Hand-over after the visit to the warehouse customer

They want a driverless transport robot to carry goods between lines. It needs a railed load deck, a touch screen for the operator, and orange bodywork. People now push trolleys over these routes. We expect to sell 150 a year.

**Load:** one 600 × 400 mm tote, up to 220 mm high and 100 kg, placed anywhere the rail lets it stand. It is loaded by hand over a side no higher than 650 mm. The deck must take 1,000 N. People will lean on the rail and the screen, so allow 400 N on each.

**Space:** at most 1,100 mm long, 750 mm wide and 1,350 mm high, everything included. It has to turn round in a 1,400 mm aisle. The goods lift leaves 100 kg for the empty robot. The screen should lie between 750 and 1,100 mm above the floor.

**Duty:** at least 1 m/s with full load, ramps of 1 in 25, and floor joints standing 4 mm proud, also at a creep. It must run eight hours on a charge. Their charging stations are 48 V, with two sprung contacts 46 mm apart, 92 mm above the floor.

**Surroundings:** indoors, with cardboard dust and mopped floors. People walk the same aisles, so it will be assessed to ISO 3691-4.

**Service:** their fitter wants to change the battery or a drive wheel without stripping the bodywork.

**Cost:** about €9,000 to build, bought parts included.

We are a mid-sized equipment builder with machining, fabrication, finishing and assembly. Within reach we have foundries, moulders of plastic and rubber, extruders, gear cutters, press shops, plastic formers, printing bureaus and electronics assemblers.

## Design

## What the load and the floor ask

I plan on 80 kg empty. Adding up the pieces gives nearer 90 kg, so I size for 190 kg laden. Starting at 0.5 m/s² on the ramp takes 75 N for the slope, 37 N for rolling at 2% and 95 N for acceleration. That is 207 N, or 8.3 N m at each of two 160 mm wheels.

The foot of a 1 in 25 ramp matters more. A rigid base with castors 350 mm ahead of and behind its drive wheels would hang those wheels 350 × 0.04 / 2 = 7 mm in the air.

## Turning in the aisle and keeping grip

| Choice | Option | Result |
|---|---|---|
| Steering | Steered front wheel, fixed rear axle | Sweeps about 1.67 m: too wide |
| | **Two driven wheels at mid-length** | Sweeps about 1.19 m |
| Wheel pressure | Sprung drive wheels, 400 N the pair | At friction 0.6 they brake with 240 N, and need 0.57 m from 1.2 m/s |
| | **Drive wheel and front castor on a rocker** | Pressure grows with the load: about 700 N, and 0.33 m |
| Frame | Aluminium profiles, 40 mm deep | Under the battery they lift its top to about 200 mm, above the frame's 197 |
| | **Welded sheet box** | The battery stands on 4.5 mm of sheet |

Each rocker pivots 155 mm ahead of the drive axle and carries its castor 195 mm ahead of the pivot. The drive wheels therefore take 195/350 = 56% of what the pivots bear. At the ramp's foot the rockers turn about 1.6° of their 3°. A rubber spring at the front resists pitching, and a rubber buffer ends the travel.

The deck stands on four posts, two on the pivot lugs and two over the rear castors, so the payload does not bend the belly plate. Even if one 40 × 20 × 1.5 beam took all 1,000 N midway between posts 502 mm apart, its stress would be 125 N m / 1.10 cm³ = 114 MPa.

## A drive that fits beside the battery

The battery lies in a tunnel along the middle. That leaves 238 mm between tunnel wall and side frame for motor, brake, encoder, gears and wheel. With the second gear stage inside the hub, the drive takes 222.5 mm with its connectors. Behind the wheel, that stage would add about 36 mm and not fit.

- **Motor:** frameless, 1.25 N m at 2,400 rpm.
- **Gears:** stepped planets, 63/17 × 77/17 = 16.8:1. This gives 19.5 N m rated and 48 N m peak at the wheel, and 1.2 m/s.
- **Teeth:** at peak each pinion carries 48 / 0.0308 / 2 = 780 N. Over 13.5 mm at module 0.8, with a form factor of 0.35, that is 206 MPa, against about 430 MPa for case-hardened 16MnCr5. Flank pressure on the hub's softer ring is still to be worked out.
- **Bearings:** two 70 × 90 rings stand either side of the ring gear, with the tyre's middle between them. Wheel load stays off the teeth.
- **Brake:** 1 N m, spring-applied; 16.8 N m at the wheel, or 420 N for the pair.

Lip seal, end cap and sealed connectors are there to keep dust and mop water out.

## Seeing people for the money

Two safety scanners at opposite corners would see all round, but I left out the second for the cost aim, without having costed it. A single scanner looks through a slot in the front skirt over slightly more than 180°. Reversing is held to 0.15 m/s behind two switching edges. At 2.2 m/s², with 40 ms of delay, the robot stops in 11 mm, or in about 14 mm if a load at the rear lets its wheels skid; the edges give 22 and 30 mm.

Stop buttons, bumpers and scanner reach the safety controller on two channels each.

## Screen column

A closed steel column of 1.5 mm sheet carries the screen and hides its cables. For 400 N at the head's top, the column's weakest section is at the service opening's lowest nut holes, where 283 N m / 7.5 cm³ = 38 MPa. The 8 mm bridge plate under it reaches out ahead of the frame's webs and is stressed more: 328 N m / 2.35 cm³ = 140 MPa beside its vent. The screen glass lies 861 to 992 mm above the floor, and upright antennas still fit under the height limit.

## Materials and processes at 150 a year

The volume and the cost aim favour sheet, bar and tube over parts that need dies. Only the top cover has a forming tool.

| Pieces | Material | Process, and what it asks |
|---|---|---|
| Frame | S235, 2.5 mm; lugs and bridge 8 mm | Laser, bend, weld; lugs reamed in line afterwards |
| Posts, deck bosses | S235 | Turned; drilled through one jig after welding |
| Deck and rail | S235 sheet and tube | Bent, sawn, welded |
| Skirts, side panels, battery door, head lid | 5052, 2 mm | Laser; skirt corners rolled to R110 |
| Column and head | DC01, 1.5 mm; foot S235, 8 mm | Laser, bend or roll, weld |
| Top cover | ABS, from 4 mm sheet | Thermoformed; 3° draft, R18 shoulder |
| Rockers | 6061, 20 mm plate | Laser, faced to 19 mm, bored |
| Drive housings, spindle cap, brake cover | 6061 | Turned and milled |
| End shield | C45 | Turned; the brake rubs on it |
| Hub | 42CrMo4 | Turned, broached |
| Rotor shaft, planets | 16MnCr5 | Turned, hobbed, hardened, ground |
| Battery tray, scanner and electronics plates | 5052 | Laser, with bends where needed |

Aluminium skirts and panels weigh about 2.7 kg; steel ones would weigh 5 kg more, half the margin to the lift's limit.

Wheels, castors, motors, brakes, bearings, battery, amplifiers, safety devices and screen are bought.

## Cables

Nearly all the electronics sit on one plate over the frame, built and tested aside. Each drive's two cables hang in a free bow to glands in that plate, so the rocker can swing. Column cables run in two tied bundles and leave through grommets. No lead crosses the scanner's view. There are no hydraulic or air hoses.

## Assembly and service

1. Weld, machine and coat the frame; add the rear castors.
2. Build each drive into its rocker, lift the set in from below and pin it.
3. Fit battery, scanner and electronics, then skirts, door and panels.
4. Bolt on the column, then fit cover and deck.

A wheel comes out sideways behind its own panel once the robot is jacked. The battery slides out through the rear door.

## Check against the brief

| Target | Verdict |
|---|---|
| 1,100 × 750 × 1,350 mm | Met as drawn: 979 × 660 × 1,194, with bumpers and antennas; to be checked again with flank edges and a longer base |
| 100 kg empty | About 90 kg estimated as drawn; to be weighed with the changes asked for below |
| Tote; side of 650 mm | Met: 685 × 580 clear ahead of the cross rail, rail top at 380 |
| 100 kg anywhere in the rail | Castors met: tote against the cross rail, about 670 N even if one takes it all, against 1,275 N. Braking with it at the front leaves an estimated 280 N on the rear pair; to be tested |
| 1,000 N on the deck | Beams met between the posts: 114 of S235's 235 MPa. On the open sheet between beams, and on the front edge 186 mm ahead of the posts: to be tested. At that edge it also takes 1,000 × 183 / 505 = 362 N off the rear castors, more than they bear empty, so the robot noses down: stiffer pitch springs must be worked out |
| 400 N on the screen | Column and bridge plate met: 38 MPa against at least 140 for DC01, and 140 against 235 for S235. The webs that hold the plate are to be tested. Tipping **missed**: the push can tip the empty robot. As drawn, 410 N m / 883 N = 0.46 m is needed from the centre of gravity to the rear castors' contact, even when they have swivelled forward. The castors must go back, the rear skirt with them, and the head down, by amounts still to be worked out with the turning circle |
| 400 N on the rail | Strength to be tested. If one post took it all: 29 MPa in the tube, and 2.3 kN on its single M6 screw. Tipping the empty robot sideways met: 152 N m / 883 N = 0.17 m is needed, and castors swivelled inward stand 0.19 m from the middle, the drive wheels 0.29 m. A rail 0.55 m up would need 0.25 m |
| 1,400 mm aisle | Met as drawn: 1.19 m; to be worked out again with flank edges and a longer base |
| 1 m/s; 1 in 25 | Met by motor rating: 1.2 m/s; 8.3 of 19.5 N m |
| 4 mm joints at a creep | Met going ahead on a dry floor. Against the rear rail a full tote would ask friction of about 0.7, against 0.6, so a cross rail keeps it (770 − 600) / 2 = 85 mm ahead of that. There the rear castors bear 670 N, and 4 mm under a 75 mm wheel takes 0.50 of it: (335 + 37 N of rolling) / 700 N = 0.53. Reversing and mopped floors are to be tested. A wet floor may well give less than 0.53, so larger rear castor wheels must be worked out first. The rails run 60 mm above the deck; with their top at 550 they would clear a 220 mm tote by 10 mm, and in a hard stop it could slide out under the front one |
| Eight hours | 120 W × 8 h = 960 of 1,200 Wh; consumption to be tested |
| 48 V stations | Nominal voltage, spacing and height match. A full charge takes 15 × 3.65 = 55 V plus the diodes' drop; the customer must say whether the stations give it. The low bumper stands out 34 mm beyond the robot's contacts, and the deck's 49 mm, so the station's reach is to be tested |
| Screen height | Met: 861 to 992 mm; the head can come down by 861 − 750 = 111 mm at most |
| Dust and mopping | To be tested |
| ISO 3691-4 | **Missed** along the flanks, which have no contact edges; the rest is to be assessed |
| Battery and wheel service | Met: one door, one panel; the flank edge across that panel must come off with it |
| €9,000 | Not costed; to be added up from quotes before release. One scanner, sheet bodywork and a single forming tool serve it |

Weak spots, of which I accept only the fuse block's place:

- The flanks have no contact edges. Turning on the spot relies on sonars, low speed and limited force, which is not safe detection of people. Skirts and deck need safety edges along both sides; the width limit leaves (750 − 660) / 2 = 45 mm a side, and the overtravel has to be worked out from the turning speed.
- The fuse block is reached only with deck and top cover off.
- A dense 100 kg load must be centred no more than 135 mm above the deck and at least 175 mm from its ends. An evenly filled tote is, at 110 and 325 mm; the customer must say whether theirs can be top-heavy.
- An empty emergency stop skids. With two fifths of the weight on the drive wheels, it takes 1.2² / (2 × 0.4 × 0.6 × 9.81) = 0.31 m on a dry floor, plus the delay; the scanner's field for a mopped one must be worked out.

The model below still lacks the changes against tipping by a push on the screen, the edges along the flanks, the stiffer pitch springs and the larger rear castor wheels. All four hold up its release.

design.py (build123d, millimetres) builds the pieces and their assembly, and ends with product, the parts list, where each made piece names the folder of its shop programs. Its other words: bodies: what moves as one, the first standing still; joins: how the copies of a body hold; joints: a tree, each at 0 in the pose drawn; stops: copies that meet at the end of a range; couples: gears, screws, belts and cables; rolls: how it runs on the floor; cables: drawn only; order: each copy with the way it comes from, and how far; show: about six seconds of the product at work; along: threaded on before the wire is fixed; carries: the load of its use; yearly: how many are made in a year; spec: the ratings, loads, sizes and flows of such a product; drives: what moves each axis; tools: tool points with their payload. Part 1 of 4:

FILE: design.py
"""Orange transport robot: a differential-drive base with a railed deck and a screen column.

x runs across, y along (the column end, -y, leads), z up; the origin is on the floor under the drive axle.
"""
import math
from functools import cache, partial

from build123d import *


def sin(degrees):
    return math.sin(math.radians(degrees))


def cos(degrees):
    return math.cos(math.radians(degrees))


def tan(degrees):
    return sin(degrees) / cos(degrees)


def ring_of(circle, angles):
    return [(circle / 2 * cos(a), circle / 2 * sin(a)) for a in angles]


def four(x, y):
    return [(x, -y), (-x, -y), (x, y), (-x, y)]


SIDES = (1, -1)  # left, right
CLEAR = {3: 3.4, 4: 4.5, 5: 5.5, 6: 6.6, 8: 9}  # ISO 273 clearance holes
PITCH = {3: 0.5, 4: 0.7, 5: 0.8, 6: 1, 8: 1.25}  # ISO 261 coarse threads
CLINCH = {3: (4.2, 6.3, 1.5), 4: (5.4, 7.9, 2), 5: (6.4, 8.7, 2), 6: (8.7, 11, 4)}  # clinch nuts: hole, body, height
STANDOFF_D, STANDOFF_H = 4.2, 8  # M3 clinch standoffs
GROMMET_HOLE, GROMMET_BORE, GLAND_HOLE = 30, 24, 16.2
STOP_HOLE, BUTTON_HOLE, SOCKET_HOLE, M8_HOLE = 22.3, 19.2, 20.2, 10.2  # IEC 60947 panel hole, 19 mm button, GX20 socket, M8 sensor socket
WELD_NUT = (10.5, 14, 5.6)  # DIN 929 M8: hole, across flats, height on the sheet
EDGE_BREAK = 0.3  # on the cut edges of sheet that a hand meets

# Base outline: a flat end, a bow, a short link and a corner, four times
HALF_W, HALF_L = 330, 455
END_FLAT, BOW_R, BOW, CORNER_R = 145, 300, 20, 110
LINK = (HALF_W - END_FLAT - BOW_R * sin(BOW) - CORNER_R * (1 - sin(BOW))) / cos(BOW)
SIDE_FLAT = HALF_L - BOW_R * (1 - cos(BOW)) - LINK * sin(BOW) - CORNER_R * cos(BOW)

# Skirt
SKIRT_T, SKIRT_Z, SKIRT_TOP = 2, 42, 212
SKIRT_SEAM, SEAM_Y = 1, 182  # round the side panels, and under the top cover
PANEL_SCREW_Y, SKIRT_SCREW_Y, SIDE_SCREW_Z = 120, 196, (58, 182)
SIDE_SINK, SIDE_HOLE = 6.8, 4.5  # for ISO 10642 M3, whose head then stays within the sheet
SLOT_Z, SLOT_TOP, SLOT_END = 160, 186, 26  # the scan slot ends this many degrees before the side
POCKET_BACK, POCKET_HALF, POCKET_NOTCH = -374, 316, 76
BUMPER_Z, BUMPER_H, BUMPER_OUT = 46, 22, 12
BUMPER_STUDS, BUMPER_LEAD = (-75, 0, 75), (28, 8)  # its lead: across, hole
SONAR_END_X, SONAR_END_Z, SONAR_SIDE_Y, SONAR_SIDE_Z = 119, 131, 308, 176
SONAR_PITCH, SONAR_HOLE = 23, 10
SONAR_STUDS, SONAR_DEEP, SONAR_EAR = 32, 14, 2
LUG_FOOT, LUG_LEG, LUG_W, LUG_HOLE, LUG_END_X = 26, 40, 20, 16, 115
REAR_X, REAR_Z, SOCKET_X, SOCKET_Z = 123, 185, 45, 194  # main switch and rear stop button; the two sockets over the battery door
DOORWAY_HALF, DOORWAY_TOP, DOORWAY_R, DOOR_HALF, DOOR_TOP = 84, 172, 3, 99, 178
DOOR_SCREWS = [(s * 92, z) for z in (80, 164) for s in SIDES]
LOW_Z, LOW_OUT, LOW_END = 57, 40, 54  # switching edge on the battery door, which gives 30; its wings end this many degrees before the side
LOW_STUDS, LOW_LEAD_X = (-64, 0, 64), 30
CHARGE_Z, CHARGE_WINDOW, CHARGE_STUDS = 92, (92, 32), 108

# Top cover and lights
COVER_T, COVER_DRAFT, COVER_R = 3.3, 3, 18
COVER_GAP, COVER_NOTCH_R = 2, 5.5  # round the column
LIGHT_Z, LENS_T = 231, 10
LIGHT_FROM, LIGHT_TO = 10, 18  # degrees before the side, and before the flat end
LIGHT_END_R, LIGHT_DEEP, LENS_FACE, LENS_BACK, LENS_PLAY = 16, 7, 0.3, 6.3, 0.1
LENS_SLOT = 11  # takes the thickest sheet, and leaves a joint of MS polymer above and below the lens

# Frame
FRAME_T, BELLY_Z, FRAME_TOP, BELLY_INSET = 2.5, 30, 197, 8
FLOOR = BELLY_Z + FRAME_T
BAY_X, BAY_Y = 94, 88  # opening for each drive
WEB_X, WEB_TOE, WEB_SHOULDER = 85, 75, 368
WEB_END = HALF_L - SKIRT_T - 1  # its toes back the bumper and the charging block
BULK_Y, BULK_FLANGE, PORTAL_TOP = 170, 32, 178
BULK_HALF = HALF_W - SKIRT_T - FRAME_T
SIDE_FRAME_HALF, ARCH_R, PIN_WAY = 208, BAY_Y, 26  # wheel and pivot pin come out through it
FLANGE_Y = BULK_Y + 20  # holes in the bulkheads' flanges
CASTOR_X, CASTOR_Y, CASTOR_WELL = 222, 350, 144
HAT_W, HAT_END, HAT_UNIT_X = 150, 265, 136  # over each rear castor
POST_D, POST_TOP, POST_PILOT, POST_THREAD = 20, 266, 10, 20
FRONT_POST_Y, POST_COLLAR = 18 - BULK_Y, (32, 5)
POSTS = [(s * CASTOR_X, y) for y in (FRONT_POST_Y, CASTOR_Y) for s in SIDES]
PLATE_T = 8  # bridge, column foot, pivot lugs and castor pads
BRIDGE_HALF, BRIDGE_Y = 130, (-445, -300)
BRIDGE_VENT, BRIDGE_VENT_Y = (100, 40), -385
FOOT_Y, FOOT_SCREWS = (-449, -345), [(s * 115, y) for y in (-428, -362) for s in SIDES]

# Castors, 75 mm polyurethane, rated for powered travel with the payload in a rear corner of the deck
CASTOR_D, CASTOR_W, CASTOR_H, CASTOR_TRAIL = 75, 30, 100, 30
CASTOR_PLATE, CASTOR_HOLES, CASTOR_T = (77, 67), (61.5, 51.5), 3  # across and along
CASTOR_RACE, CASTOR_RACE_H, CASTOR_HUB, CASTOR_AXLE = 50, 9, 32, 8

# Suspension: each rocker is a bogie, with a drive wheel behind its pivot and a front castor ahead of it.
# The wheels so bear 195/350 of all that the pivots carry, payload too, and press with two fifths of the weight, empty or laden.
# The body stands on the pivots and the rear castors. It keeps them down, even in a stop on the brakes, with 100 kg centred up to 135 over the deck
# and anywhere from 175 behind the deck's front edge to 175 before its rear edge. Beyond that it leans on two rubber springs, which also damp it.
WHEEL_D, WHEEL_W = 160, 50
AXLE_Z = WHEEL_D / 2
PIVOT_Y, PIVOT_Z, PIVOT_D, BUSH_D, BUSH_FLANGE = -155, 70, 15, 17, 1
PIVOT_PLAY, PIN_FLOAT = 0.3, 0.5  # the lugs are welded on a gauge block, and their inner faces stay bare
PIN_SHIM = (PIVOT_D + 0.1, 21, 1)  # DIN 988; left out on lugs of thick plate and doubled on thin, so that the circlip always seats
ROCKER_PLATE, ROCKER_T = 20, 19  # as bought, and faced on both sides
ROCKER_EYE, ROCKER_LEAD_IN, ROCKER_R = 50, 0.4, 5
ROCK = 3  # 13 mm of bump under the drive wheel; at the foot of a 3 degree ramp the empty robot's wheels keep over half their load
TOE_L, TOE_H, TOE_SCREWS, TENON, CASTOR_PAD = 68, 28, 40, (16, 5), (80, 70)  # the rocker's front end and its pad
NECK_Z, HORN_TOP, HORN_W, HORN_FOOT = 102, 142, 14, 36  # a horn on each side of the front bulkhead
BUFFER, BUFFER_T, BUFFER_Z = (20, 24), 6, 128
SPRING, SPRING_T, SPRING_Z = (16, 16), 12, 120  # the front horn rests on it; 70 Shore A, 170 N/mm, so that the pair gives 15 N m a degree of pitch
ROCKER_WAY, ROCKER_WAY_TOP = ROCKER_T + 4, 110  # slot in belly and bulkhead, through which the rocker goes in from below
PIVOT_LUG_R, PIVOT_LUG_L, PIVOT_LUG_TOP, PIVOT_LUG_LEAD_IN = 20, 60, 154, 1.5
LUG_GAP = ROCKER_T + 2 * (BUSH_FLANGE + PIVOT_PLAY)

# Wheel drive; its own z points outward from the joint between the two housings
FAST_MODULE, SUN_TEETH, PLANET_TEETH = 0.6, 17, 63
SLOW_MODULE, PINION_TEETH, RING_TEETH = 0.8, 17, 77
SHIFT, BACKLASH = 0.3, 0.04
PLANET_AT = FAST_MODULE * (SUN_TEETH + PLANET_TEETH) / 2
SUN_D = FAST_MODULE * (SUN_TEETH + 2 + 2 * SHIFT)
PLANET_D = FAST_MODULE * (PLANET_TEETH + 2 - 2 * SHIFT)
PINION_D = SLOW_MODULE * (PINION_TEETH + 2 + 2 * SHIFT)
RING_BORE = SLOW_MODULE * (RING_TEETH - 2 + 2 * SHIFT)
RING_ROOT = SLOW_MODULE * (RING_TEETH + 2.5 + 2 * SHIFT)
SUN_Z, PLANET_Z, PINION_Z, RING_Z = (1, 11), (2, 10), (42, 56.9), (42, 55.5)  # the ring's teeth end 1.5 short of the thrust washers
TOOTH_LEAD_IN = 0.8
WHEEL_BEARING, FRONT_BEARING, REAR_BEARING, NEEDLE = (70, 90, 10), (12, 28, 8), (10, 22, 6), (10, 14, 10)  # 6814, 6001, 6900, HK1010
NEEDLE_RING, THRUST_WASHER = (7, 10, 10.5), (10.2, 16, 1)  # the needles run on hardened inner rings, IR 7 x 10 x 10.5
# Of each ball bearing the ring that turns is pressed and the one that stands slides, so that no pressing force goes through the balls.
TIGHT_BORE, TIGHT_SHAFT, SLIDING = 0.02, 0.01, 0.02  # seats N7, k5, and G7 or g6
HUB_BORE, SPINDLE_D = WHEEL_BEARING[1] - TIGHT_BORE, WHEEL_BEARING[0] - SLIDING
FRONT_BORE, REAR_BORE = (size[1] + SLIDING for size in (FRONT_BEARING, REAR_BEARING))
FRONT_D, REAR_D, JOURNAL_D = (size[0] + TIGHT_SHAFT for size in (FRONT_BEARING, REAR_BEARING, NEEDLE_RING))
NEEDLE_BORE = NEEDLE[1] - 0.025  # R6, for a drawn cup in aluminium
WAVE_WASHER, WHEEL_SPRING = (17.8, 21.6, 0.3, 1.2), (70.4, 76, 0.6, 1.2)  # inside, outside, sheet, working height: 30 N on the motor's bearings, 150 N on the wheel's
SHOULDER_D, NOSE_D, RACEWAY, BRAKE_BORE = 75, 56, 2, 8
TAIL_D = BRAKE_BORE - SLIDING
FLANGE_D, GEAR_FLANGE, MOTOR_FLANGE = 110, 20, 10
INNER_Z, NOSE_Z, NOSE_END, SPINDLE_END = 31, 41, 58, 72  # wheel bearings start at INNER_Z and NOSE_END
CAVITY_D, CAVITY_DEEP, SUN_ROOM, PINION_ROOM = 41, 12, 20, 17
TIMING_D, TIMING_AT, RELIEF_R = 2.5, 12.5, 1.5
HUB_Z, HUB_END, HUB_D, HUB_FLANGE_D, HUB_FLANGE, HUB_RELIEF = 22, 77, 102, 124, 10, 84
HUB_PILOT = HUB_D - 0.3  # in the wheel's bore
RIM_D, RIM_END, TYRE_Z, END_CAP_H = 134, 72, 21, 8
MOTOR_D, MOTOR_END, MOTOR_WALL, FRONT_SEAT = 88, -53, -17, -8
CAN_D = MOTOR_D - 0.3  # end shield and brake cover pass the rocker's bore freely
STATOR_D, STATOR_BORE, STATOR_L, STATOR_Z, WINDING_H, HALL_H = 70, 51, 18, -23, 5, 2.5
ROTOR_BORE, ROTOR_L, AIR_GAP = 40, 22, 0.6
ROTOR_Z = STATOR_Z + (ROTOR_L - STATOR_L) / 2
FIN_GROOVES, FIN_GAP, FIN_ROOT = (-33, -36.5, -40), 2, 84
SHIELD_END, SHIELD_STEP, CAN_BORE, CAN_END, CAN_FLOOR = -63, -60, 84, -120, 4
BRAKE_D, BRAKE_L, BRAKE_DISC, BRAKE_PLATE, BRAKE_HUB = 56, 29, 5, 3, (14, 10)
KEY, KEY_L, KEY_DEEP, KEY_Z, SHAFT_END = 2, 8, 1.2, -68, -107  # DIN 6885
ENCODER_D, ENCODER_H, ENCODER_EAR, ENCODER_PLATE = 34, 14, 3, 4
ENCODER_Z = SHIELD_END - BRAKE_L - ENCODER_PLATE
ENCODER_HUB, HUB_SCREW_Z = 16, 8  # an M3 set screw holds the disc, and is reached through the encoder's wall
POWER_PLUG, FEEDBACK_PLUG = (20, 29, 23, 21), (16, 25, 18, 15)  # M17 and M12 connectors: panel thread of pitch 1.5, flange, body, elbow
PLUG_OUT, PLUG_UP, PLUG_TAIL, LEAD_HOLE = 14, 30, 8, 7
PLUG_KEY, PLUG_KEY_OUT = (2, 2), 3  # a pin under its flange, this far outside the thread, sets each connector upright
POWER_AT, FEEDBACK_AT = ring_of(52, (-18, 198))  # below the axis, so that the elbows pass the rocker's bore
PLANET_PLACES = ring_of(2 * PLANET_AT, (0, 180))
MOUNT_SCREWS = ring_of(99, range(30, 360, 60))  # M5
CASE_DOWELS, CASE_SCREWS = ring_of(99, (60, 240)), ring_of(99, (120, 300))  # 4 mm and M4
NOSE_DOWELS, NOSE_SCREWS = ring_of(40, (90, 270)), ring_of(40, (55, 125, 235, 305))  # 4 mm and M5
WHEEL_SCREWS = ring_of(113, range(0, 360, 60))  # M5
TIE_SCREWS = ring_of(77, range(45, 360, 90))  # M4
BRAKE_SCREWS, ENCODER_SCREWS = ring_of(48, (90, 210, 330)), ring_of(46, (0, 180))  # M3
LEAD_PLACES = ring_of(60, (0, 180))
DOWEL_D, DOWEL_TIGHT, DOWEL_L, DOWEL_DEEP = 4, 3.99, 16, 9  # m6 pins, tight in the gear housing
DOWEL_SLOT = (5, 4.03)  # of each pair one pin locates in a hole, and the other clocks in a slot that points at it
MOUNT_THREAD, CASE_THREAD, NOSE_THREAD, TIE_THREAD = 13, 12, 14, 10  # depths
CASE_SINK, NOSE_SINK = (8, 4.5), (10, 5.2)  # counterbores
ROCKER_X = CASTOR_X
DRIVE_X = ROCKER_X + ROCKER_T / 2 + MOTOR_FLANGE  # the joint between gear housing and motor housing

# Battery, scanner and electronics
BATTERY, BATTERY_Y = (160, 390, 130), 155
TRAY_T, TRAY_W, TRAY_H = 2, 167, 30
LINER = (360, 15, 1)  # slide strips on the tray's walls, which leave the pack 0.5 a side
BATTERY_PAD, PAD_GAP, STRAP_SET = (66, 14, 5), 3.4, 2  # foam squeezed by 32%; each bracket is set against the pack
STRAP_W, STRAP_FOOT, STRAP_LIP, STRAP_HOLES, STRAP_HOLE_Y = 70, 30, 20, 44, 18
BATTERY_SCREWS = [(x, BATTERY_Y + y) for x, y in four(STRAP_HOLES / 2, BATTERY[1] / 2 + STRAP_HOLE_Y)]
SCANNER_Y, HOOD_D = -404, 72
SCANNER_Z, SCANNER_W, SCANNER_H, HOOD_H, SCANNER_HOLES = 89, 80, 62, 33, 56
LEVEL_POSTS = [(55, -22), (-55, -22), (0, 52)]  # from the scanner's axis
SCANNER_PLATE_T = 3
SHELF_T, SHELF = 2, (416, 550)  # electronics plate
SHELF_TOP = FRAME_TOP + SHELF_T
PILLAR_X, PILLAR_H = 190, 60
COVER_TOP = SHELF_TOP + PILLAR_H + COVER_T
AMP, AMP_X, AMP_HOLES = (100, 220), 150, (88.8, 194.4)
BOARD, BOARD_T, BOARD_Y, BOARD_HOLES = (160, 120), 1.6, -100, four(75, 55) + [(0, -36), (0, 36)]
BOARD_PLUGS = {"24 V": (60, 50), "contactor": (44, 50), "precharge": (31, 50), "charger": (22, 50), "computer": (4, 50), "battery": (-20, 50), "standby": (-44, 50),
               "left drive": (72, 20), "right drive": (-72, 20), "left sonars": (72, -16), "right sonars": (-72, -16), "left light": (62, -50), "remote": (48, -50),
               "selector": (34, -50), "safety": (0, -50), "head buttons": (-30, -50), "power button": (-48, -50), "right light": (-62, -50)}
GLANDS = [(s * x, y) for s in SIDES for x, y in ((AMP_X, 148), (104, -140))]  # power and feedback of each drive
COMPUTER, CONTACTOR, FUSE_BLOCK, CONVERTER, ROUTER = (140, 110, 45), (50, 50, 50), (100, 50, 34), (110, 60, 30), (100, 60, 26)
COMPUTER_AT, CONTACTOR_AT, FUSE_AT, ROUTER_AT = (0, 75), (0, 232), (-120, 232), (-124, -232)
CONVERTER_24_AT, CONVERTER_12_AT = (120, 232), (128, -232)
SAFETY, SAFETY_AT = (80, 60, 28), (0, -232)
UNIT_EAR, UNIT_EAR_T, UNIT_SOCKET, UNIT_SOCKET_Z = 12, 3, 6, 15
HAT_UNIT = (64, 68, 30)  # the charge diodes on the left hat, and the standby pack on the right
HAT_SCREWS = [(HAT_UNIT_X - CASTOR_X + s * (HAT_UNIT[0] + UNIT_EAR) / 2, 0) for s in SIDES]
UNITS = [(COMPUTER, COMPUTER_AT), (CONTACTOR, CONTACTOR_AT), (FUSE_BLOCK, FUSE_AT), (ROUTER, ROUTER_AT), (CONVERTER, CONVERTER_24_AT), (CONVERTER, CONVERTER_12_AT), (SAFETY, SAFETY_AT)]
UNIT_SCREWS = [(x + s * (size[0] + UNIT_EAR) / 2, y) for size, (x, y) in UNITS for s in SIDES]
STANDOFFS = [(s * AMP_X + x, y) for s in SIDES for x, y in four(AMP_HOLES[0] / 2, AMP_HOLES[1] / 2)] + [(x, BOARD_Y + y) for x, y in BOARD_HOLES]

# Deck and rail
DECK_W, DECK_L, DECK_Y, DECK_TOP, DECK_H = 630, 820, 72, 295, 25
DECK_T, DECK_NOTCH, DECK_SEAM = 2, 5, 0.3  # the flanges meet corner to corner, and are welded there and ground round
EDGE_H, EDGE_OUT, EDGE_STUDS, EDGE_LEAD = 24, 30, (-270, 0, 270), 4  # switching edge on the deck's rear flange, which gives 22; its lead leaves this far behind the flange
BEAM, BEAM_L, CROSS_PITCH = (40, 20, 1.5, 3), 810, 270  # width, height, wall, corner radius
CROSS_L = 2 * CASTOR_X - BEAM[0]
DECK_BOSS_HOLE, DECK_BOSS_D, DECK_SINK = 24, 23.8, 18  # for ISO 10642 M8
TUBE, RAIL_TOP = 25, 380  # low enough that 400 N on it does not tip the empty robot sideways
TOTE_L = 600  # the cross rail lets its middle come no farther back than the deck's
TUBE_WALL, TUBE_R, RAIL_PLUG, RAIL_HOLE = 1.5, 2.5, 21.6, 7
RAIL_POST_L = RAIL_TOP - TUBE - DECK_TOP
RAIL_POSTS = [(s * (DECK_W - TUBE) / 2, k * (DECK_L - TUBE) / 2) for k in (-1, 0, 1) for s in SIDES]
CARTON, CARTON_AT = (330, 210, 268), (20, -5)

# Column; its own y points to the deck and its z up its leaning face
COLUMN_Y, COLUMN_Z, LEAN = -452, FRAME_TOP + 2 * PLATE_T, 5
COLUMN_HALF, COLUMN_D, COLUMN_H = 90, 58, 580
WAIST = [165, (300, 4), 105, (500, -7), 130, (400, -4), 71]  # a side from the foot up: straights, and (radius, degrees inward)
COLUMN_T = 1.5
CAMERA_EYES = [(430, 12), (387, 9), (365, 12)]  # height, diameter
CAMERA_Z, CAMERA, CAMERA_STUDS, CAMERA_EAR = 398, (24, 96, 24), 114, 2
STOP_Z, SELECTOR_Z, POWER_Z = 445, 396, 98
HATCH, HATCH_Z, HATCH_LAP, HATCH_SCREWS = (104, 440), 315, 21, (126, 140)
HATCH_HOLES = [(s * HATCH_SCREWS[0] / 2, (k - 1.5) * HATCH_SCREWS[1]) for k in range(4) for s in SIDES]
EXIT_X, EXIT_Z = 28, 30
LANE_Y, BUNDLE, TIE, TIE_BAR_Z, TIE_BAR_H = 30, 16, (3.6, 1.2), 159, 10  # the two cable bundles and their ties

# Head; its origin is the middle of the column's top front edge
HEAD_HALF, HEAD_NECK, HEAD_FLARE, HEAD_R = 107, 100, 72, 3
CHIN_TILT, CHIN_L, FACE_TILT, FACE_L, HEAD_TOP_D = 7, 57.5, 21, 191, 45
CHIN = (-CHIN_L * sin(CHIN_TILT), CHIN_L * cos(CHIN_TILT))
FLARE = math.degrees(math.atan((HEAD_HALF - HEAD_NECK) / HEAD_FLARE))
SCREEN, SCREEN_UP, GLASS_T = (208, 140), 83, 2.5
VOICE_SLOT, VOICE_X, VOICE_UP = (36, 4), 26, 8
HEAD_BUTTON_Y, HEAD_BUTTONS = 38, (29, 56)
ANTENNA_X, ANTENNA_Y, ANTENNA_L = 85, 92, 168
WELD_GAP = 0.15
MONITOR, VESA, CLAMP = (196, 128, 22), 75, (24, 140, 3)  # VESA MIS-D 75
GASKET_T, GASKET_GAP = 3, 2  # foam behind the glass, squeezed by 33%
LID, LID_T, LID_LAP, LID_HOLES = (178, 220), 2, 14, (163, 170)
SMA_HOLE, SPEAKER = 6.5, (96, 24, 16)
HEAD_SIDE = [(0, 0), CHIN, (CHIN[0] + FACE_L * sin(FACE_TILT), CHIN[1] + FACE_L * cos(FACE_TILT)),
             (CHIN[0] + FACE_L * sin(FACE_TILT) + HEAD_TOP_D, CHIN[1] + FACE_L * cos(FACE_TILT)), (COLUMN_D * cos(LEAN), -COLUMN_D * sin(LEAN))]
HEAD_H = HEAD_SIDE[2][1]

UP = (Align.CENTER, Align.CENTER, Align.MIN)
DOWN = (Align.CENTER, Align.CENTER, Align.MAX)
CUT = Mode.SUBTRACT
FLIP = Rot(0, 180, 0)


# ---------------------------------------------------------------- sketches

def walk(start, heading, moves, left=0.0):
    """Edges along straights and (radius, degrees to the left), shifted to the left; and the end with its heading."""
    at, edges = Vector(*start) + Vector(-sin(heading), cos(heading)) * left, []
    for move in moves:
        if isinstance(move, tuple):
            radius = math.copysign(move[0], move[1]) - left
            centre = at + Vector(-sin(heading), cos(heading)) * radius
            middle, end = (centre + Vector(sin(heading + a), -cos(heading + a)) * radius for a in (move[1] / 2, move[1]))
            edges.append(Edge.make_three_point_arc(at, middle, end))
            heading += move[1]
        else:
            end = at + Vector(cos(heading), sin(heading)) * move
            edges.append(Edge.make_line(at, end))
        at = end
    return edges, at, heading


def band(start, heading, moves, near, far):
    """The strip between two lines that run to the left of a walk: the section of a bent sheet."""
    a, b = (walk(start, heading, moves, left)[0] for left in (near, far))
    return Face(Wire([*a, Edge.make_line(a[-1] @ 1, b[-1] @ 1), *b, Edge.make_line(b[0] @ 0, a[0] @ 0)]))


def channel(width, height, t):
    """A U with its back on y = 0 and its legs toward -y, bent to an inside radius of one thickness."""
    return band((width / 2, -height), 90, [height - 2 * t, (2 * t, 90), width - 4 * t, (2 * t, 90), height - 2 * t], 0, t)


def angle_section(along_x, along_y, t):
    """An L with its heel on the origin."""
    return band((0, along_y), -90, [along_y - 2 * t, (2 * t, 90), along_x - 2 * t], 0, t)


def corner_moves(before_side=0):
    return [(CORNER_R, 90 - BOW - before_side), LINK, (BOW_R, BOW)]


def corner_start(before_side):
    return -HALF_W + CORNER_R * (1 - cos(before_side)), -SIDE_FLAT - CORNER_R * sin(before_side)


def plan(inset):
    """The base seen from above."""
    half = [*corner_moves(), 2 * END_FLAT, *corner_moves()[::-1], 2 * SIDE_FLAT]
    return Face(Wire(walk(corner_start(0), -90, half * 2, inset)[0]))


def nose(near, far, end=SLOT_END):
    """The strip round an end along which scan slot and bumpers run."""
    return band(corner_start(end), end - 90, [*corner_moves(end), 2 * END_FLAT, *corner_moves(end)[::-1]], near, far)


LIGHT_WALK = corner_start(LIGHT_FROM), LIGHT_FROM - 90, [*corner_moves(LIGHT_FROM)[:2], (BOW_R, BOW - LIGHT_TO)]


def light_window(play=0.0):
    """The round-ended window of one light, seen from above."""
    line, r = LIGHT_DEEP - LIGHT_END_R, LIGHT_END_R - play
    edges = walk(*LIGHT_WALK, line)[0]
    with BuildSketch(mode=Mode.PRIVATE) as window:
        add(band(*LIGHT_WALK, line - r, line + r))
        with Locations(edges[0] @ 0, edges[-1] @ 1):
            Circle(r)
    return window.sketch


def chamfered(points):
    """(diameter, z) corners of a turned outline; a third number breaks that corner at 45 degrees."""
    out = []
    for k, (d, z, *size) in enumerate(points):
        for other in (points[k - 1], points[(k + 1) % len(points)]) if size else ():
            run = math.hypot((other[0] - d) / 2, other[1] - z)
            out.append((d + (other[0] - d) * size[0] / run, z + (other[1] - z) * size[0] / run))
        out += [] if size else [(d, z)]
    return out


def half_section(points):
    return Face(Wire.make_polygon([(d / 2, 0, z) for d, z in chamfered(points)]))


def flanks(module, teeth, shift, root_d, tip_d, backlash):
    """For each involute tooth of 20 degrees: its points from root to tip and back. The first tooth lies on +x."""
    base = module * teeth / 2 * cos(20)
    involute = lambda r: math.tan(math.acos(base / r)) - math.acos(base / r)
    half = (math.pi / 2 + 2 * shift * sin(20) / cos(20) - backlash / module) / teeth + involute(module * teeth / 2)
    low = max(base, root_d / 2)
    flank = [(r, math.degrees(half - involute(r))) for r in (low, (low + tip_d / 2) / 2, tip_d / 2)]
    flank = [(root_d / 2, flank[0][1])] * (low > root_d / 2) + flank
    tooth = [(r, -a) for r, a in flank] + flank[::-1]
    return [[Vector(r * cos(a + k * 360 / teeth), r * sin(a + k * 360 / teeth)) for r, a in tooth] for k in range(teeth)]


def toothed(teeth):
    edges = []
    for tooth, following in zip(teeth, teeth[1:] + teeth[:1]):
        mid = len(tooth) // 2
        edges += [Edge.make_three_point_arc(*tooth[mid - 3:mid]), Edge.make_line(*tooth[mid - 1:mid + 1]), Edge.make_three_point_arc(*tooth[mid:mid + 3]), Edge.make_line(tooth[-1], following[0])]
        edges += [Edge.make_line(*tooth[:2]), Edge.make_line(*tooth[-2:])] if mid > 3 else []
    return Face(Wire(edges))


def tooth_gaps(module, teeth, shift, z):
    """What the hob takes from a blank, as a sketch at the height z."""
    tip = module * (teeth + 2 + 2 * shift)
    gear = toothed(flanks(module, teeth, shift, tip - 4.5 * module, tip + 0.1, BACKLASH))
    return Pos(0, 0, z) * Face(Wire.make_circle(tip), [gear.outer_wire()])


RING_GAPS = flanks(SLOW_MODULE, RING_TEETH, SHIFT, RING_BORE - 0.2, RING_ROOT, -BACKLASH)


def holes(plane, places, d, depth):
    """Round holes that go in against the plane's normal."""
    return [Solid.make_cylinder(d / 2, depth, Plane(plane.from_local_coords(place), z_dir=-plane.z_dir)) for place in places]


def dowel_slot(places):
    """Round the second of two dowels, and in line with the first."""
    (x0, y0), (x, y) = places
    with BuildSketch(mode=Mode.PRIVATE) as slot, Locations((x, y)):
        SlotOverall(*DOWEL_SLOT, rotation=math.degrees(math.atan2(y - y0, x - x0)))
    return slot.sketch


def level(z, way=1):
    return Plane((0, 0, z), x_dir=(1, 0, 0), z_dir=(0, 0, 1)) if way > 0 else Plane((0, 0, z), x_dir=(-1, 0, 0), z_dir=(0, 0, -1))


def facing(point, normal):
    """A panel's outer face: z points out of it, and y upward."""
    return Plane(point, x_dir=Vector(0, 0, 1).cross(Vector(normal)), z_dir=normal)


def drill_depth(thread_d, thread):
    """A blind tapped hole is drilled three pitches past its thread."""
    return thread + 3 * PITCH[thread_d]


def tapped_holes(plane, places, d, thread):
    return [a.fuse(b) for a, b in zip(holes(plane, places, d, thread), holes(plane, places, d - PITCH[d], drill_depth(d, thread)))]


# ---------------------------------------------------------------- frame

BELLY_LUGS = four(LUG_END_X, HALF_L - SKIRT_T)
SIDE_SCREWS = [[(s * y, z) for s in SIDES for z in SIDE_SCREW_Z] for y in (PANEL_SCREW_Y, SKIRT_SCREW_Y)]


def make_belly():
    with BuildPart() as belly:
        with BuildSketch():
            add(plan(BELLY_INSET))
            Rectangle(2 * BULK_HALF, 2 * SIDE_FRAME_HALF)
            with GridLocations(2 * HALF_W + 2 * BAY_X, 0, 2, 1):
                RectangleRounded(2 * HALF_W, 2 * BAY_Y, 12, mode=CUT)
            with Locations(*four(CASTOR_X, CASTOR_Y)):
                Circle(CASTOR_WELL / 2, mode=CUT)
            with Locations((0, BATTERY_Y)):  # lightening and air windows
                RectangleRounded(130, BATTERY[1] - 40, 20, mode=CUT)
            with Locations((0, -BULK_Y - 80)):
                SlotOverall(130, 90, rotation=90, mode=CUT)
            with GridLocations(2 * ROCKER_X, 0, 2, 1):
                Rectangle(ROCKER_WAY, CASTOR_Y, align=(Align.CENTER, Align.MAX), mode=CUT)
            with Locations((0, PIVOT_Y + 20)), GridLocations(2 * ROCKER_X - 130, 0, 2, 1):  # for the pliers that draw the pivots' circlips
                SlotOverall(70, 40, mode=CUT)
            with Locations(*four(LUG_END_X, HALF_L - SKIRT_T - LUG_HOLE)):
                SlotCenterToCenter(3, CLEAR[5], rotation=90, mode=CUT)
            with Locations(*[(x, SCANNER_Y + y) for x, y in LEVEL_POSTS]):
                Circle(CLEAR[6] / 2, mode=CUT)
            with Locations(*BATTERY_SCREWS):
                Circle(CLINCH[6][0] / 2, mode=CUT)
        extrude(amount=FRAME_T)
    return belly.part


def make_web():
    """One of the two long walls of the battery tunnel; x is the robot's y, y its height."""
    notch = [(BULK_Y - 1, FRAME_TOP), (BULK_Y - 1, PORTAL_TOP), (BULK_Y + BULK_FLANGE + 1, PORTAL_TOP), (BULK_Y + BULK_FLANGE + 1, FRAME_TOP)]
    half = [*notch, (WEB_SHOULDER, FRAME_TOP), (WEB_SHOULDER, CASTOR_H + 5), (CASTOR_Y + HAT_W / 2, CASTOR_H + 5), (WEB_END, WEB_TOE), (WEB_END, FLOOR)]
    with BuildPart() as web:
        with BuildSketch():
            Polygon(*[(-x, y) for x, y in half], *half[::-1], align=None)
            with Locations((-72, 115), (72, 115)):  # lightening and cable windows
                RectangleRounded(116, 104, 20, mode=CUT)
            with Locations((-280, 148), (280, 148)):
                RectangleRounded(116, 50, 20, mode=CUT)
        extrude(amount=FRAME_T / 2, both=True)
    return web.part


def make_bulkhead():
    """A cross wall that straddles both webs; its origin is the heel of its top flange."""
    height = FRAME_TOP - FLOOR
    with BuildPart() as bulkhead:
        extrude(Plane((0, 0, 0), x_dir=(0, 1, 0), z_dir=(-1, 0, 0)) * angle_section(BULK_FLANGE, height, FRAME_T), BULK_HALF, both=True)
        with BuildSketch(Plane.XZ):
            with Locations((0, -height)):
                Rectangle(2 * (WEB_X + FRAME_T + 0.2), 2 * (PORTAL_TOP - FLOOR))
                with GridLocations(2 * ROCKER_X, 0, 2, 1):
                    RectangleRounded(ROCKER_WAY, 2 * (ROCKER_WAY_TOP - FLOOR), 2)
            with GridLocations(296, 0, 2, 1), Locations((0, -85)):  # lightening and cable windows
                RectangleRounded(76, 110, 20)
            with GridLocations(568, 0, 2, 1), Locations((0, -85)):
                RectangleRounded(50, 110, 20)
        extrude(amount=-FRAME_T, mode=CUT)
        add(holes(Plane.XY, [(s * PILLAR_X, FLANGE_Y - BULK_Y) for s in SIDES], CLINCH[6][0], FRAME_T), mode=CUT)
    return bulkhead.part


def make_side_frame():
    """Arches over a wheel, and backs the side panel and the skirts' ends; x is the robot's y, y its height."""
    with BuildPart() as side:
        with BuildSketch():
            with Locations((0, BELLY_Z)):
                Rectangle(2 * SIDE_FRAME_HALF, FRAME_TOP - BELLY_Z, align=(Align.CENTER, Align.MIN))
                SlotCenterToCenter(2 * (AXLE_Z - BELLY_Z), 2 * ARCH_R, rotation=90, mode=CUT)
            with Locations((0, PIVOT_Z)), GridLocations(2 * abs(PIVOT_Y), 0, 2, 1):
                Circle(PIN_WAY / 2, mode=CUT)
            with Locations((0, 134)), GridLocations(250, 0, 2, 1):  # lightening windows
                RectangleRounded(46, 66, 14, mode=CUT)
            with Locations(*SIDE_SCREWS[0], *SIDE_SCREWS[1]):
                Circle(CLINCH[3][0] / 2, mode=CUT)
        extrude(amount=-FRAME_T)
    return side.part


CASTOR_SCREWS = four(CASTOR_HOLES[0] / 2, CASTOR_HOLES[1] / 2)


def make_castor_hat():
    """Its origin is its top face, over a rear castor's swivel."""
    with BuildPart() as hat:
        extrude(Plane.YZ.offset(WEB_X + FRAME_T - CASTOR_X) * channel(HAT_W, CASTOR_H + FRAME_T - FLOOR, FRAME_T), HAT_END - WEB_X - FRAME_T, dir=(1, 0, 0))
        with BuildSketch(Plane.XZ):  # lightening windows
            with Locations(((WEB_X + FRAME_T + HAT_END) / 2 - CASTOR_X, -40)), GridLocations(82, 0, 2, 1):
                RectangleRounded(62, 36, 12)
        extrude(amount=HAT_W, both=True, mode=CUT)
        with BuildSketch():
            with Locations((HAT_UNIT_X - CASTOR_X, 0)):
                RectangleRounded(48, 110, 15)
        extrude(amount=-FRAME_T, mode=CUT)
        for places, d in ((CASTOR_SCREWS, WELD_NUT[0]), (HAT_SCREWS, CLINCH[4][0]), ([(0, 0)], POST_PILOT + 0.2)):
            add(holes(Plane.XY, places, d, FRAME_T), mode=CUT)
    return hat.part


POST_L = POST_TOP - CASTOR_H - FRAME_T
POST = [(0, -2), (POST_PILOT, -2, 0.5), (POST_PILOT, 0), (POST_D, 0), (POST_D, POST_L, 1), (0, POST_L)]
FRONT_POST_L = POST_TOP - PIVOT_LUG_TOP
FRONT_POST = [(0, -6), (LUG_GAP - 0.2, -6, 0.5), (LUG_GAP - 0.2, 0), (POST_COLLAR[0], 0), POST_COLLAR, (POST_D, POST_COLLAR[1]), (POST_D, FRONT_POST_L, 1), (0, FRONT_POST_L)]


def deck_post(outline):
    """Drilled and tapped once it is welded in, through the same jig as the deck's bosses."""
    with BuildPart() as post:
        revolve(half_section(outline), Axis.Z)
        add(tapped_holes(level(outline[-1][1]), [(0, 0)], 8, POST_THREAD), mode=CUT)
    return post.part


def make_deck_post():
    return deck_post(POST)


def make_front_post():
    """Its pilot goes between a pair of pivot lugs, and its collar stands on both."""
    return deck_post(FRONT_POST)


def make_bridge():
    """Carries the column over the scan pocket."""
    with BuildPart() as bridge:
        with BuildSketch():
            with Locations((0, sum(BRIDGE_Y) / 2)):
                RectangleRounded(2 * BRIDGE_HALF, BRIDGE_Y[1] - BRIDGE_Y[0], 12)
            with Locations((0, BRIDGE_VENT_Y)):
                SlotOverall(*BRIDGE_VENT, rotation=90, mode=CUT)
            with Locations(*FOOT_SCREWS):
                Circle(8 / 2, mode=CUT)
        extrude(amount=PLATE_T)
    return bridge.part


PIVOT_LUG_BACK, PIVOT_LUG_FOOT = -BULK_Y - PIVOT_Y, FLOOR - PIVOT_Z


def make_pivot_lug(chamfered_foot=True):
    """Stands on the belly and against the front bulkhead, and carries a deck post; its origin is the pivot."""
    r, neck = PIVOT_LUG_R, PIVOT_LUG_BACK + 2 * (BULK_Y + FRONT_POST_Y)
    with BuildPart() as lug:
        with BuildSketch() as outline:
            with Locations((PIVOT_LUG_BACK, PIVOT_LUG_FOOT)):
                Rectangle(PIVOT_LUG_L, r - PIVOT_LUG_FOOT, align=(Align.MIN, Align.MIN))
                Rectangle(neck - PIVOT_LUG_BACK, PIVOT_LUG_TOP - FLOOR, align=(Align.MIN, Align.MIN))
            fillet([v for v in outline.vertices() if abs(v.Y - r) < 0.01 and v.X > neck - 0.01], r / 2)
            Circle(PIVOT_D / 2, mode=CUT)
        extrude(amount=PLATE_T / 2, both=True)
        if chamfered_foot:
            chamfer(lug.edges().filter_by(Axis.X).group_by(Axis.Y)[0], PIVOT_LUG_LEAD_IN)
    return lug.part


# ---------------------------------------------------------------- suspension, all of it

TOE_Z = CASTOR_H + PLATE_T
BUFFER_FACES = (-BULK_Y - FRAME_T - SPRING_T, -BULK_Y + BUFFER_T)
PAD_SCREWS = [(0, s * TOE_SCREWS / 2) for s in SIDES]


def horn(way):
    """The front (-1) or rear (1) horn from the neck outward. The front one lies on its spring; the rear one leans back, so that it lands flat on its buffer."""
    pivot, face = Vector(PIVOT_Y, PIVOT_Z), BUFFER_FACES[way > 0]
    points = [(face, NECK_Z), (face, HORN_TOP), (face + way * HORN_W, HORN_TOP), (face + way * HORN_FOOT, NECK_Z)]
    return [pivot + (Vector(point) - pivot).rotate(Axis.Z, -ROCK * (way > 0)) for point in points]


def make_rocker(thickness=ROCKER_T):
    """Its origin is the wheel's axle; x is the robot's y, y its height. The same piece serves both sides."""
    pivot, r, eye = Vector(PIVOT_Y, PIVOT_Z - AXLE_Z), FLANGE_D / 2, ROCKER_EYE / 2
    aim, spread = math.degrees(math.atan2(pivot.Y, pivot.X)), math.degrees(math.acos((r - eye) / pivot.length))
    above, below = (Vector(cos(aim + s * spread), sin(aim + s * spread)) for s in (-1, 1))
    tip, heel, low = -CASTOR_Y - TOE_L / 2, -CASTOR_Y + CASTOR_PAD[1] / 2 + ROCKER_R, PIVOT_Z - eye
    arm = [(PIVOT_Y, low), (PIVOT_Y + eye, PIVOT_Z), *horn(1)[::-1], *horn(-1), (heel, TOE_Z + TOE_H), (tip, TOE_Z + TOE_H), (tip, TOE_Z), (heel, TOE_Z), (-BULK_Y, low)]
    with BuildPart() as rocker:
        with BuildSketch() as outline:
            with Locations((0, -AXLE_Z)):
                Polygon(*arm, align=None)
            fillet([v for v in outline.vertices() if abs(v.Y + AXLE_Z - NECK_Z) < 2 * ROCKER_R - 4], ROCKER_R)
            fillet([v for v in outline.vertices() if abs(v.Y + AXLE_Z - HORN_TOP) < 1], 2)  # lead-in past the buffers
            Circle(r)
            Polygon(above * r, pivot + above * eye, pivot + below * eye, below * r, align=None)
            with Locations((-CASTOR_Y, TOE_Z - AXLE_Z)):
                Rectangle(*TENON, align=(Align.CENTER, Align.MAX))
            Circle(MOTOR_D / 2, mode=CUT)
            with Locations(pivot):
                Circle(BUSH_D / 2, mode=CUT)
            with Locations(*MOUNT_SCREWS):
                Circle(CLEAR[5] / 2, mode=CUT)
        extrude(amount=thickness / 2, both=True)
        chamfer([e for e in rocker.edges().filter_by(GeomType.CIRCLE) if abs(2 * e.radius - MOTOR_D) < 0.01 or abs(2 * e.radius - BUSH_D) < 0.01], ROCKER_LEAD_IN)
        add(holes(Plane.XZ.offset(AXLE_Z - TOE_Z), [(y - CASTOR_Y, 0) for _, y in PAD_SCREWS], CLEAR[8], TOE_H), mode=CUT)
    return rocker.part


def make_castor_pad():
    """Sits on the rocker's tenon, and takes a front castor's screws from below."""
    with BuildPart() as pad:
        with BuildSketch():
            RectangleRounded(*CASTOR_PAD, 6)
            Rectangle(ROCKER_T + 0.6, TENON[0] + 0.6, mode=CUT)
            with Locations(*CASTOR_SCREWS, *PAD_SCREWS):
                Circle(8 / 2, mode=CUT)
        extrude(amount=PLATE_T)
    return pad.part


PIN_GRIP = LUG_GAP + 2 * PLATE_T
PIN_REACH = PIN_GRIP + PIN_SHIM[2] + PIN_FLOAT
PIN_GROOVE = (14.3, -PIN_REACH - 1.1, -PIN_REACH)  # DIN 471, 15 x 1
PIN = [(0, -PIN_REACH - 4.5), (PIVOT_D - 0.03, -PIN_REACH - 4.5, 1), (PIVOT_D - 0.03, 0), (22, 0), (22, 3, 0.5), (0, 3)]


def groove(root_d, low, high, outer_d, radius=0):
    section = half_section([(root_d, low), (outer_d + 1, low), (outer_d + 1, high), (root_d, high)])
    return section.fillet_2d(radius, section.vertices().group_by(Axis.X)[0]) if radius else section


def make_pivot_pin():
    with BuildPart() as pin:
        revolve(half_section(PIN), Axis.Z)
        revolve(groove(*PIN_GROOVE, PIVOT_D), Axis.Z, mode=CUT)
    return pin.part


def make_sleeve(bore, outer, length):
    with BuildPart() as sleeve:
        Cylinder(outer / 2, length, align=UP)
        Hole(bore / 2)
    return sleeve.part


def rubber_block(size, thickness):
    with BuildPart() as block:
        with BuildSketch():
            RectangleRounded(*size, 2)
        extrude(amount=thickness)
    return block.part


def make_buffer():
    return rubber_block(BUFFER, BUFFER_T)


def make_droop_buffer():
    """The rubber spring against the body's pitch; at the end of the rocker's travel it is squeezed by about a fifth."""
    return rubber_block(SPRING, SPRING_T)


# ---------------------------------------------------------------- wheel drive, all of it
# The gears run in 25 g of grease; the housings' joints and the tie screws' heads are sealed with liquid gasket.

GEAR_HOUSING = [(0, 0), (FLANGE_D, 0, 0.5), (FLANGE_D, GEAR_FLANGE, 1), (SHOULDER_D, GEAR_FLANGE), (SHOULDER_D, INNER_Z, 0.5), (SPINDLE_D, INNER_Z),
                (SPINDLE_D, NOSE_Z, 0.5), (NOSE_D, NOSE_Z), (NOSE_D, NOSE_END, 0.5), (0, NOSE_END)]


def make_gear_housing():
    """The standing planet carrier, and the spindle on which the hub turns."""
    with BuildPart() as housing:
        revolve(half_section(GEAR_HOUSING), Axis.Z)
        back, front = level(0, -1), level(NOSE_END)
        add(holes(back, PLANET_PLACES, CAVITY_D, CAVITY_DEEP), mode=CUT)
        add(holes(back, [(0, 0)], SUN_ROOM, CAVITY_DEEP), mode=CUT)
        add(holes(back, PLANET_PLACES, PINION_ROOM, NOSE_END), mode=CUT)
        add(tapped_holes(back, MOUNT_SCREWS, 5, MOUNT_THREAD), mode=CUT)
        add(tapped_holes(back, [(-x, y) for x, y in CASE_SCREWS], 4, CASE_THREAD), mode=CUT)
        add(holes(back, [(-x, y) for x, y in CASE_DOWELS], DOWEL_TIGHT, DOWEL_DEEP), mode=CUT)
        add(tapped_holes(front, NOSE_SCREWS, 5, NOSE_THREAD), mode=CUT)
        add(holes(front, NOSE_DOWELS, DOWEL_TIGHT, DOWEL_DEEP), mode=CUT)
    return housing.part


OUTER_END = NOSE_END + WHEEL_BEARING[2]
CAP_SHOULDER = (WHEEL_SPRING[1], OUTER_END + WHEEL_SPRING[3])
SPINDLE_CAP = [(0, NOSE_END), (SPINDLE_D, NOSE_END, 0.5), (SPINDLE_D, CAP_SHOULDER[1]), CAP_SHOULDER, (CAP_SHOULDER[0], SPINDLE_END, 0.5), (0, SPINDLE_END)]

def make_spindle_cap():
    """Closes the carrier and holds the planets' outer bearings. Its shoulder loads both wheel bearings through a wave spring, which takes up the lengths' tolerances."""
    with BuildPart() as cap:
        revolve(half_section(SPINDLE_CAP), Axis.Z)
        top, thick = level(SPINDLE_END), SPINDLE_END - NOSE_END
        add(holes(top, PLANET_PLACES, NEEDLE_BORE, thick), mode=CUT)
        add(holes(top, NOSE_DOWELS[:1], DOWEL_D, thick), mode=CUT)
        extrude(top * dowel_slot(NOSE_DOWELS), -thick, mode=CUT)
        add(holes(top, NOSE_SCREWS, CLEAR[5], thick), mode=CUT)
        add(holes(top, NOSE_SCREWS, *NOSE_SINK), mode=CUT)
    return cap.part


HUB_OUTSIDE = [(HUB_FLANGE_D, HUB_Z, 0.5), (HUB_FLANGE_D, HUB_Z + HUB_FLANGE, 0.5), (HUB_PILOT, HUB_Z + HUB_FLANGE), (HUB_PILOT, HUB_END, 0.5)]
HUB_INSIDE = [(HUB_BORE, HUB_END, 0.5), (HUB_BORE, NOSE_END), (HUB_RELIEF, NOSE_END), (HUB_RELIEF, RING_Z[1]), (RING_BORE, RING_Z[1]),
              (RING_BORE, RING_Z[0], TOOTH_LEAD_IN), (HUB_RELIEF, RING_Z[0]), (HUB_RELIEF, NOSE_Z), (HUB_BORE, NOSE_Z), (HUB_BORE, HUB_Z, 0.5)]
HUB = HUB_OUTSIDE + HUB_INSIDE


def make_hub():
    with BuildPart() as hub:
        revolve(half_section(HUB), Axis.Z)
        extrude(Pos(0, 0, RING_Z[0]) * toothed(RING_GAPS), RING_Z[1] - RING_Z[0], dir=(0, 0, 1), mode=CUT)
        add(holes(level(HUB_Z + HUB_FLANGE), WHEEL_SCREWS, 5, HUB_FLANGE), mode=CUT)
    return hub.part


JOURNAL_Z = (THRUST_WASHER[2] + 0.1, PINION_Z[1])  # the shoulders for the inner rings
PLANET_ENDS = (JOURNAL_Z[0] - NEEDLE_RING[2], JOURNAL_Z[1] + NEEDLE_RING[2])
PLANET = [(0, PLANET_ENDS[0]), (JOURNAL_D, PLANET_ENDS[0], 0.5), (JOURNAL_D, JOURNAL_Z[0]), (15, JOURNAL_Z[0]), (15, PLANET_Z[0]), (PLANET_D, PLANET_Z[0]), (PLANET_D, PLANET_Z[1]),
          (PINION_D, PLANET_Z[1], 0.8), (PINION_D, PINION_Z[1], TOOTH_LEAD_IN), (JOURNAL_D, JOURNAL_Z[1]), (JOURNAL_D, PLANET_ENDS[1], 0.5), (0, PLANET_ENDS[1])]
PLANET_RELIEF = (11.5, PINION_Z[0] - 12, PINION_Z[0])  # run-out of the pinion's teeth
PINION_CUT = (PINION_Z[0] - RELIEF_R, PINION_Z[1])


def make_planet():
    """Stepped planet: its wheel meshes with the sun, its pinion with the ring in the hub. Both go in with their timing holes pointing the same way."""
    with BuildPart() as planet:
        revolve(half_section(PLANET), Axis.Z)
        revolve(groove(*PLANET_RELIEF, PINION_D, RELIEF_R), Axis.Z, mode=CUT)
        add(holes(level(PLANET_Z[1]), [(0, TIMING_AT)], TIMING_D, PLANET_Z[1] - PLANET_Z[0]), mode=CUT)
        extrude(tooth_gaps(FAST_MODULE, PLANET_TEETH, -SHIFT, PLANET_Z[0]), PLANET_Z[1] - PLANET_Z[0], dir=(0, 0, 1), mode=CUT)
        extrude(tooth_gaps(SLOW_MODULE, PINION_TEETH, SHIFT, PINION_CUT[0]), PINION_CUT[1] - PINION_CUT[0], dir=(0, 0, 1), mode=CUT)
    return planet.part


FRONT_BACK, REAR_BACK = FRONT_SEAT - FRONT_BEARING[2], MOTOR_END - REAR_BEARING[2]
ROTOR_SHAFT = [(0, SHAFT_END), (TAIL_D, SHAFT_END, 0.5), (TAIL_D, REAR_BACK), (REAR_D, REAR_BACK, 0.3), (REAR_D, MOTOR_END), (13, MOTOR_END), (13, ROTOR_Z - ROTOR_L),
               (ROTOR_BORE - 0.04, ROTOR_Z - ROTOR_L, 0.5), (ROTOR_BORE - 0.04, ROTOR_Z), (44, ROTOR_Z), (44, ROTOR_Z + 2.5), (16, ROTOR_Z + 2.5), (16, FRONT_BACK),
               (FRONT_D, FRONT_BACK), (FRONT_D, FRONT_SEAT, 0.3), (SUN_D, FRONT_SEAT), (SUN_D, SUN_Z[1]), (0, SUN_Z[1])]
SUN_RELIEF = (8.5, FRONT_SEAT, SUN_Z[0])  # run-out of the sun's teeth
SUN_CUT = (SUN_Z[0] - RELIEF_R, SUN_Z[1])
KEY_FLOOR = BRAKE_BORE / 2 - KEY_DEEP


def make_rotor_shaft():
    with BuildPart() as shaft:
        revolve(half_section(ROTOR_SHAFT), Axis.Z)
        revolve(groove(*SUN_RELIEF, SUN_D, RELIEF_R), Axis.Z, mode=CUT)
        extrude(tooth_gaps(FAST_MODULE, SUN_TEETH, SHIFT, SUN_CUT[0]), SUN_CUT[1] - SUN_CUT[0], dir=(0, 0, 1), mode=CUT)
        with BuildSketch(Plane((0, KEY_FLOOR, KEY_Z), x_dir=(0, 0, 1), z_dir=(0, 1, 0))):
            SlotOverall(KEY_L, KEY)
        extrude(amount=KEY, mode=CUT)
    return shaft.part


MOTOR_HOUSING = [(MOTOR_D - 0.04, MOTOR_END, 0.5), (MOTOR_D - 0.04, -MOTOR_FLANGE), (FLANGE_D, -MOTOR_FLANGE, 0.5), (FLANGE_D, 0, 0.5), (22, 0), (22, FRONT_SEAT), (FRONT_BORE, FRONT_SEAT),
                 (FRONT_BORE, MOTOR_WALL, 0.5), (STATOR_D - 2, MOTOR_WALL), (STATOR_D - 2, STATOR_Z), (STATOR_D + 0.05, STATOR_Z), (STATOR_D + 0.05, MOTOR_END, 0.5)]
NEEDLE_DEEP = NEEDLE[2] + 1


def make_motor_housing():
    with BuildPart() as housing:
        revolve(half_section(MOTOR_HOUSING), Axis.Z)
        for z in FIN_GROOVES:
            revolve(groove(FIN_ROOT, z, z + FIN_GAP, MOTOR_D), Axis.Z, mode=CUT)
        add(holes(Plane.XY, PLANET_PLACES, NEEDLE_BORE, NEEDLE_DEEP), mode=CUT)
        add(holes(Plane.XY, MOUNT_SCREWS, CLEAR[5], MOTOR_FLANGE), mode=CUT)
        add(holes(Plane.XY, CASE_DOWELS[:1], DOWEL_D, MOTOR_FLANGE), mode=CUT)
        extrude(dowel_slot(CASE_DOWELS), -MOTOR_FLANGE, mode=CUT)
        add(holes(Plane.XY, CASE_SCREWS, CLEAR[4], MOTOR_FLANGE), mode=CUT)
        add(holes(level(-MOTOR_FLANGE, -1), [(-x, y) for x, y in CASE_SCREWS], *CASE_SINK), mode=CUT)
        add(tapped_holes(level(MOTOR_END, -1), TIE_SCREWS, 4, TIE_THREAD), mode=CUT)
    return housing.part


SHIELD_TOP, WASHER_Z = MOTOR_END + 2, REAR_BACK - WAVE_WASHER[3]
SHIELD = [(17, SHIELD_END), (CAN_BORE - 0.05, SHIELD_END, 0.5), (CAN_BORE - 0.05, SHIELD_STEP), (CAN_D, SHIELD_STEP, 0.3), (CAN_D, MOTOR_END), (STATOR_D, MOTOR_END),
          (STATOR_D, SHIELD_TOP, 0.5), (REAR_BORE, SHIELD_TOP, 0.5), (REAR_BORE, WASHER_Z), (17, WASHER_Z)]


def make_end_shield():
    """Holds the rear bearing on its wave washer; the brake disc rubs on its back."""
    with BuildPart() as shield:
        revolve(half_section(SHIELD), Axis.Z)
        top, thick = level(SHIELD_TOP), SHIELD_TOP - SHIELD_END
        add(holes(top, TIE_SCREWS, CLEAR[4], thick), mode=CUT)
        add(holes(top, LEAD_PLACES, LEAD_HOLE, thick), mode=CUT)
        add(holes(top, BRAKE_SCREWS, 3, thick), mode=CUT)
    return shield.part


def make_encoder_plate():
    with BuildPart() as plate:
        Cylinder(BRAKE_D / 2, ENCODER_PLATE, align=UP)
        top = level(ENCODER_PLATE)
        add(holes(top, [(0, 0)], 12, ENCODER_PLATE), mode=CUT)
        add(holes(top, BRAKE_SCREWS, CLEAR[3], ENCODER_PLATE), mode=CUT)
        add(holes(top, ENCODER_SCREWS, 3, ENCODER_PLATE), mode=CUT)
    return plate.part


CAN = [(0, CAN_END), (CAN_D, CAN_END, 1), (CAN_D, SHIELD_STEP), (CAN_BORE, SHIELD_STEP, 0.5), (CAN_BORE, CAN_END + CAN_FLOOR), (0, CAN_END + CAN_FLOOR)]
PLUG_HOLES = [(POWER_AT, POWER_PLUG[0] + 0.2), (FEEDBACK_AT, FEEDBACK_PLUG[0] + 0.2)]
PLUG_KEYS = [(x, y + size[0] / 2 + PLUG_KEY_OUT) for (x, y), size in ((POWER_AT, POWER_PLUG), (FEEDBACK_AT, FEEDBACK_PLUG))]
PLUG_KEY_HOLE = (PLUG_KEY[0] + 0.1, PLUG_KEY[1] + 0.5)


def make_brake_cover():
    """Both connectors are fitted to it and wired before it is closed. Their holes differ, so every drive is wired alike."""
    with BuildPart() as cover:
        revolve(half_section(CAN), Axis.Z)
        add(holes(level(CAN_END, -1), TIE_SCREWS, CLEAR[4], CAN_FLOOR), mode=CUT)
        for place, d in PLUG_HOLES:
            add(holes(level(CAN_END + CAN_FLOOR), [place], d, CAN_FLOOR), mode=CUT)
        add(holes(level(CAN_END, -1), [(-x, y) for x, y in PLUG_KEYS], *PLUG_KEY_HOLE), mode=CUT)
    return cover.part


# ---------------------------------------------------------------- battery, scanner and electronics mounts

def make_battery_tray():
    with BuildPart() as tray:
        extrude(Plane((0, 0, 0), x_dir=(-1, 0, 0), z_dir=(0, -1, 0)) * channel(TRAY_W, TRAY_H, TRAY_T), BATTERY[1] / 2 + STRAP_FOOT, both=True)
        add(holes(level(TRAY_T), [(x, y - BATTERY_Y) for x, y in BATTERY_SCREWS], CLEAR[6], TRAY_T), mode=CUT)
    return tray.part


def make_battery_bracket():
    """A Z that holds one end of the pack in, and down through a foam pad; the pack's end is y = 0."""
    t, high = TRAY_T, BATTERY[2] + PAD_GAP
    moves = [STRAP_LIP - t, (t, -90), high - 3 * t, (2 * t, 90), STRAP_FOOT - 2 * t]
    with BuildPart() as bracket:
        extrude(Plane.YZ * band((-STRAP_LIP, high), 0, moves, 0, t), STRAP_W / 2, both=True)
        with BuildSketch():
            with Locations((0, STRAP_HOLE_Y)), GridLocations(STRAP_HOLES, 0, 2, 1):
                SlotCenterToCenter(2 * STRAP_SET, CLEAR[6], rotation=90)
        extrude(amount=t, mode=CUT)
    return bracket.part


SCANNER_SCREWS = four(SCANNER_HOLES / 2, SCANNER_HOLES / 2)


def make_scanner_plate():
    with BuildPart() as plate:
        with BuildSketch():
            with Locations((0, 12)):
                RectangleRounded(134, 104, 10)
            with Locations(*LEVEL_POSTS):
                Circle(CLEAR[6] / 2, mode=CUT)
            with Locations(*SCANNER_SCREWS):
                Circle(CLEAR[5] / 2, mode=CUT)
        extrude(amount=-SCANNER_PLATE_T)
    return plate.part
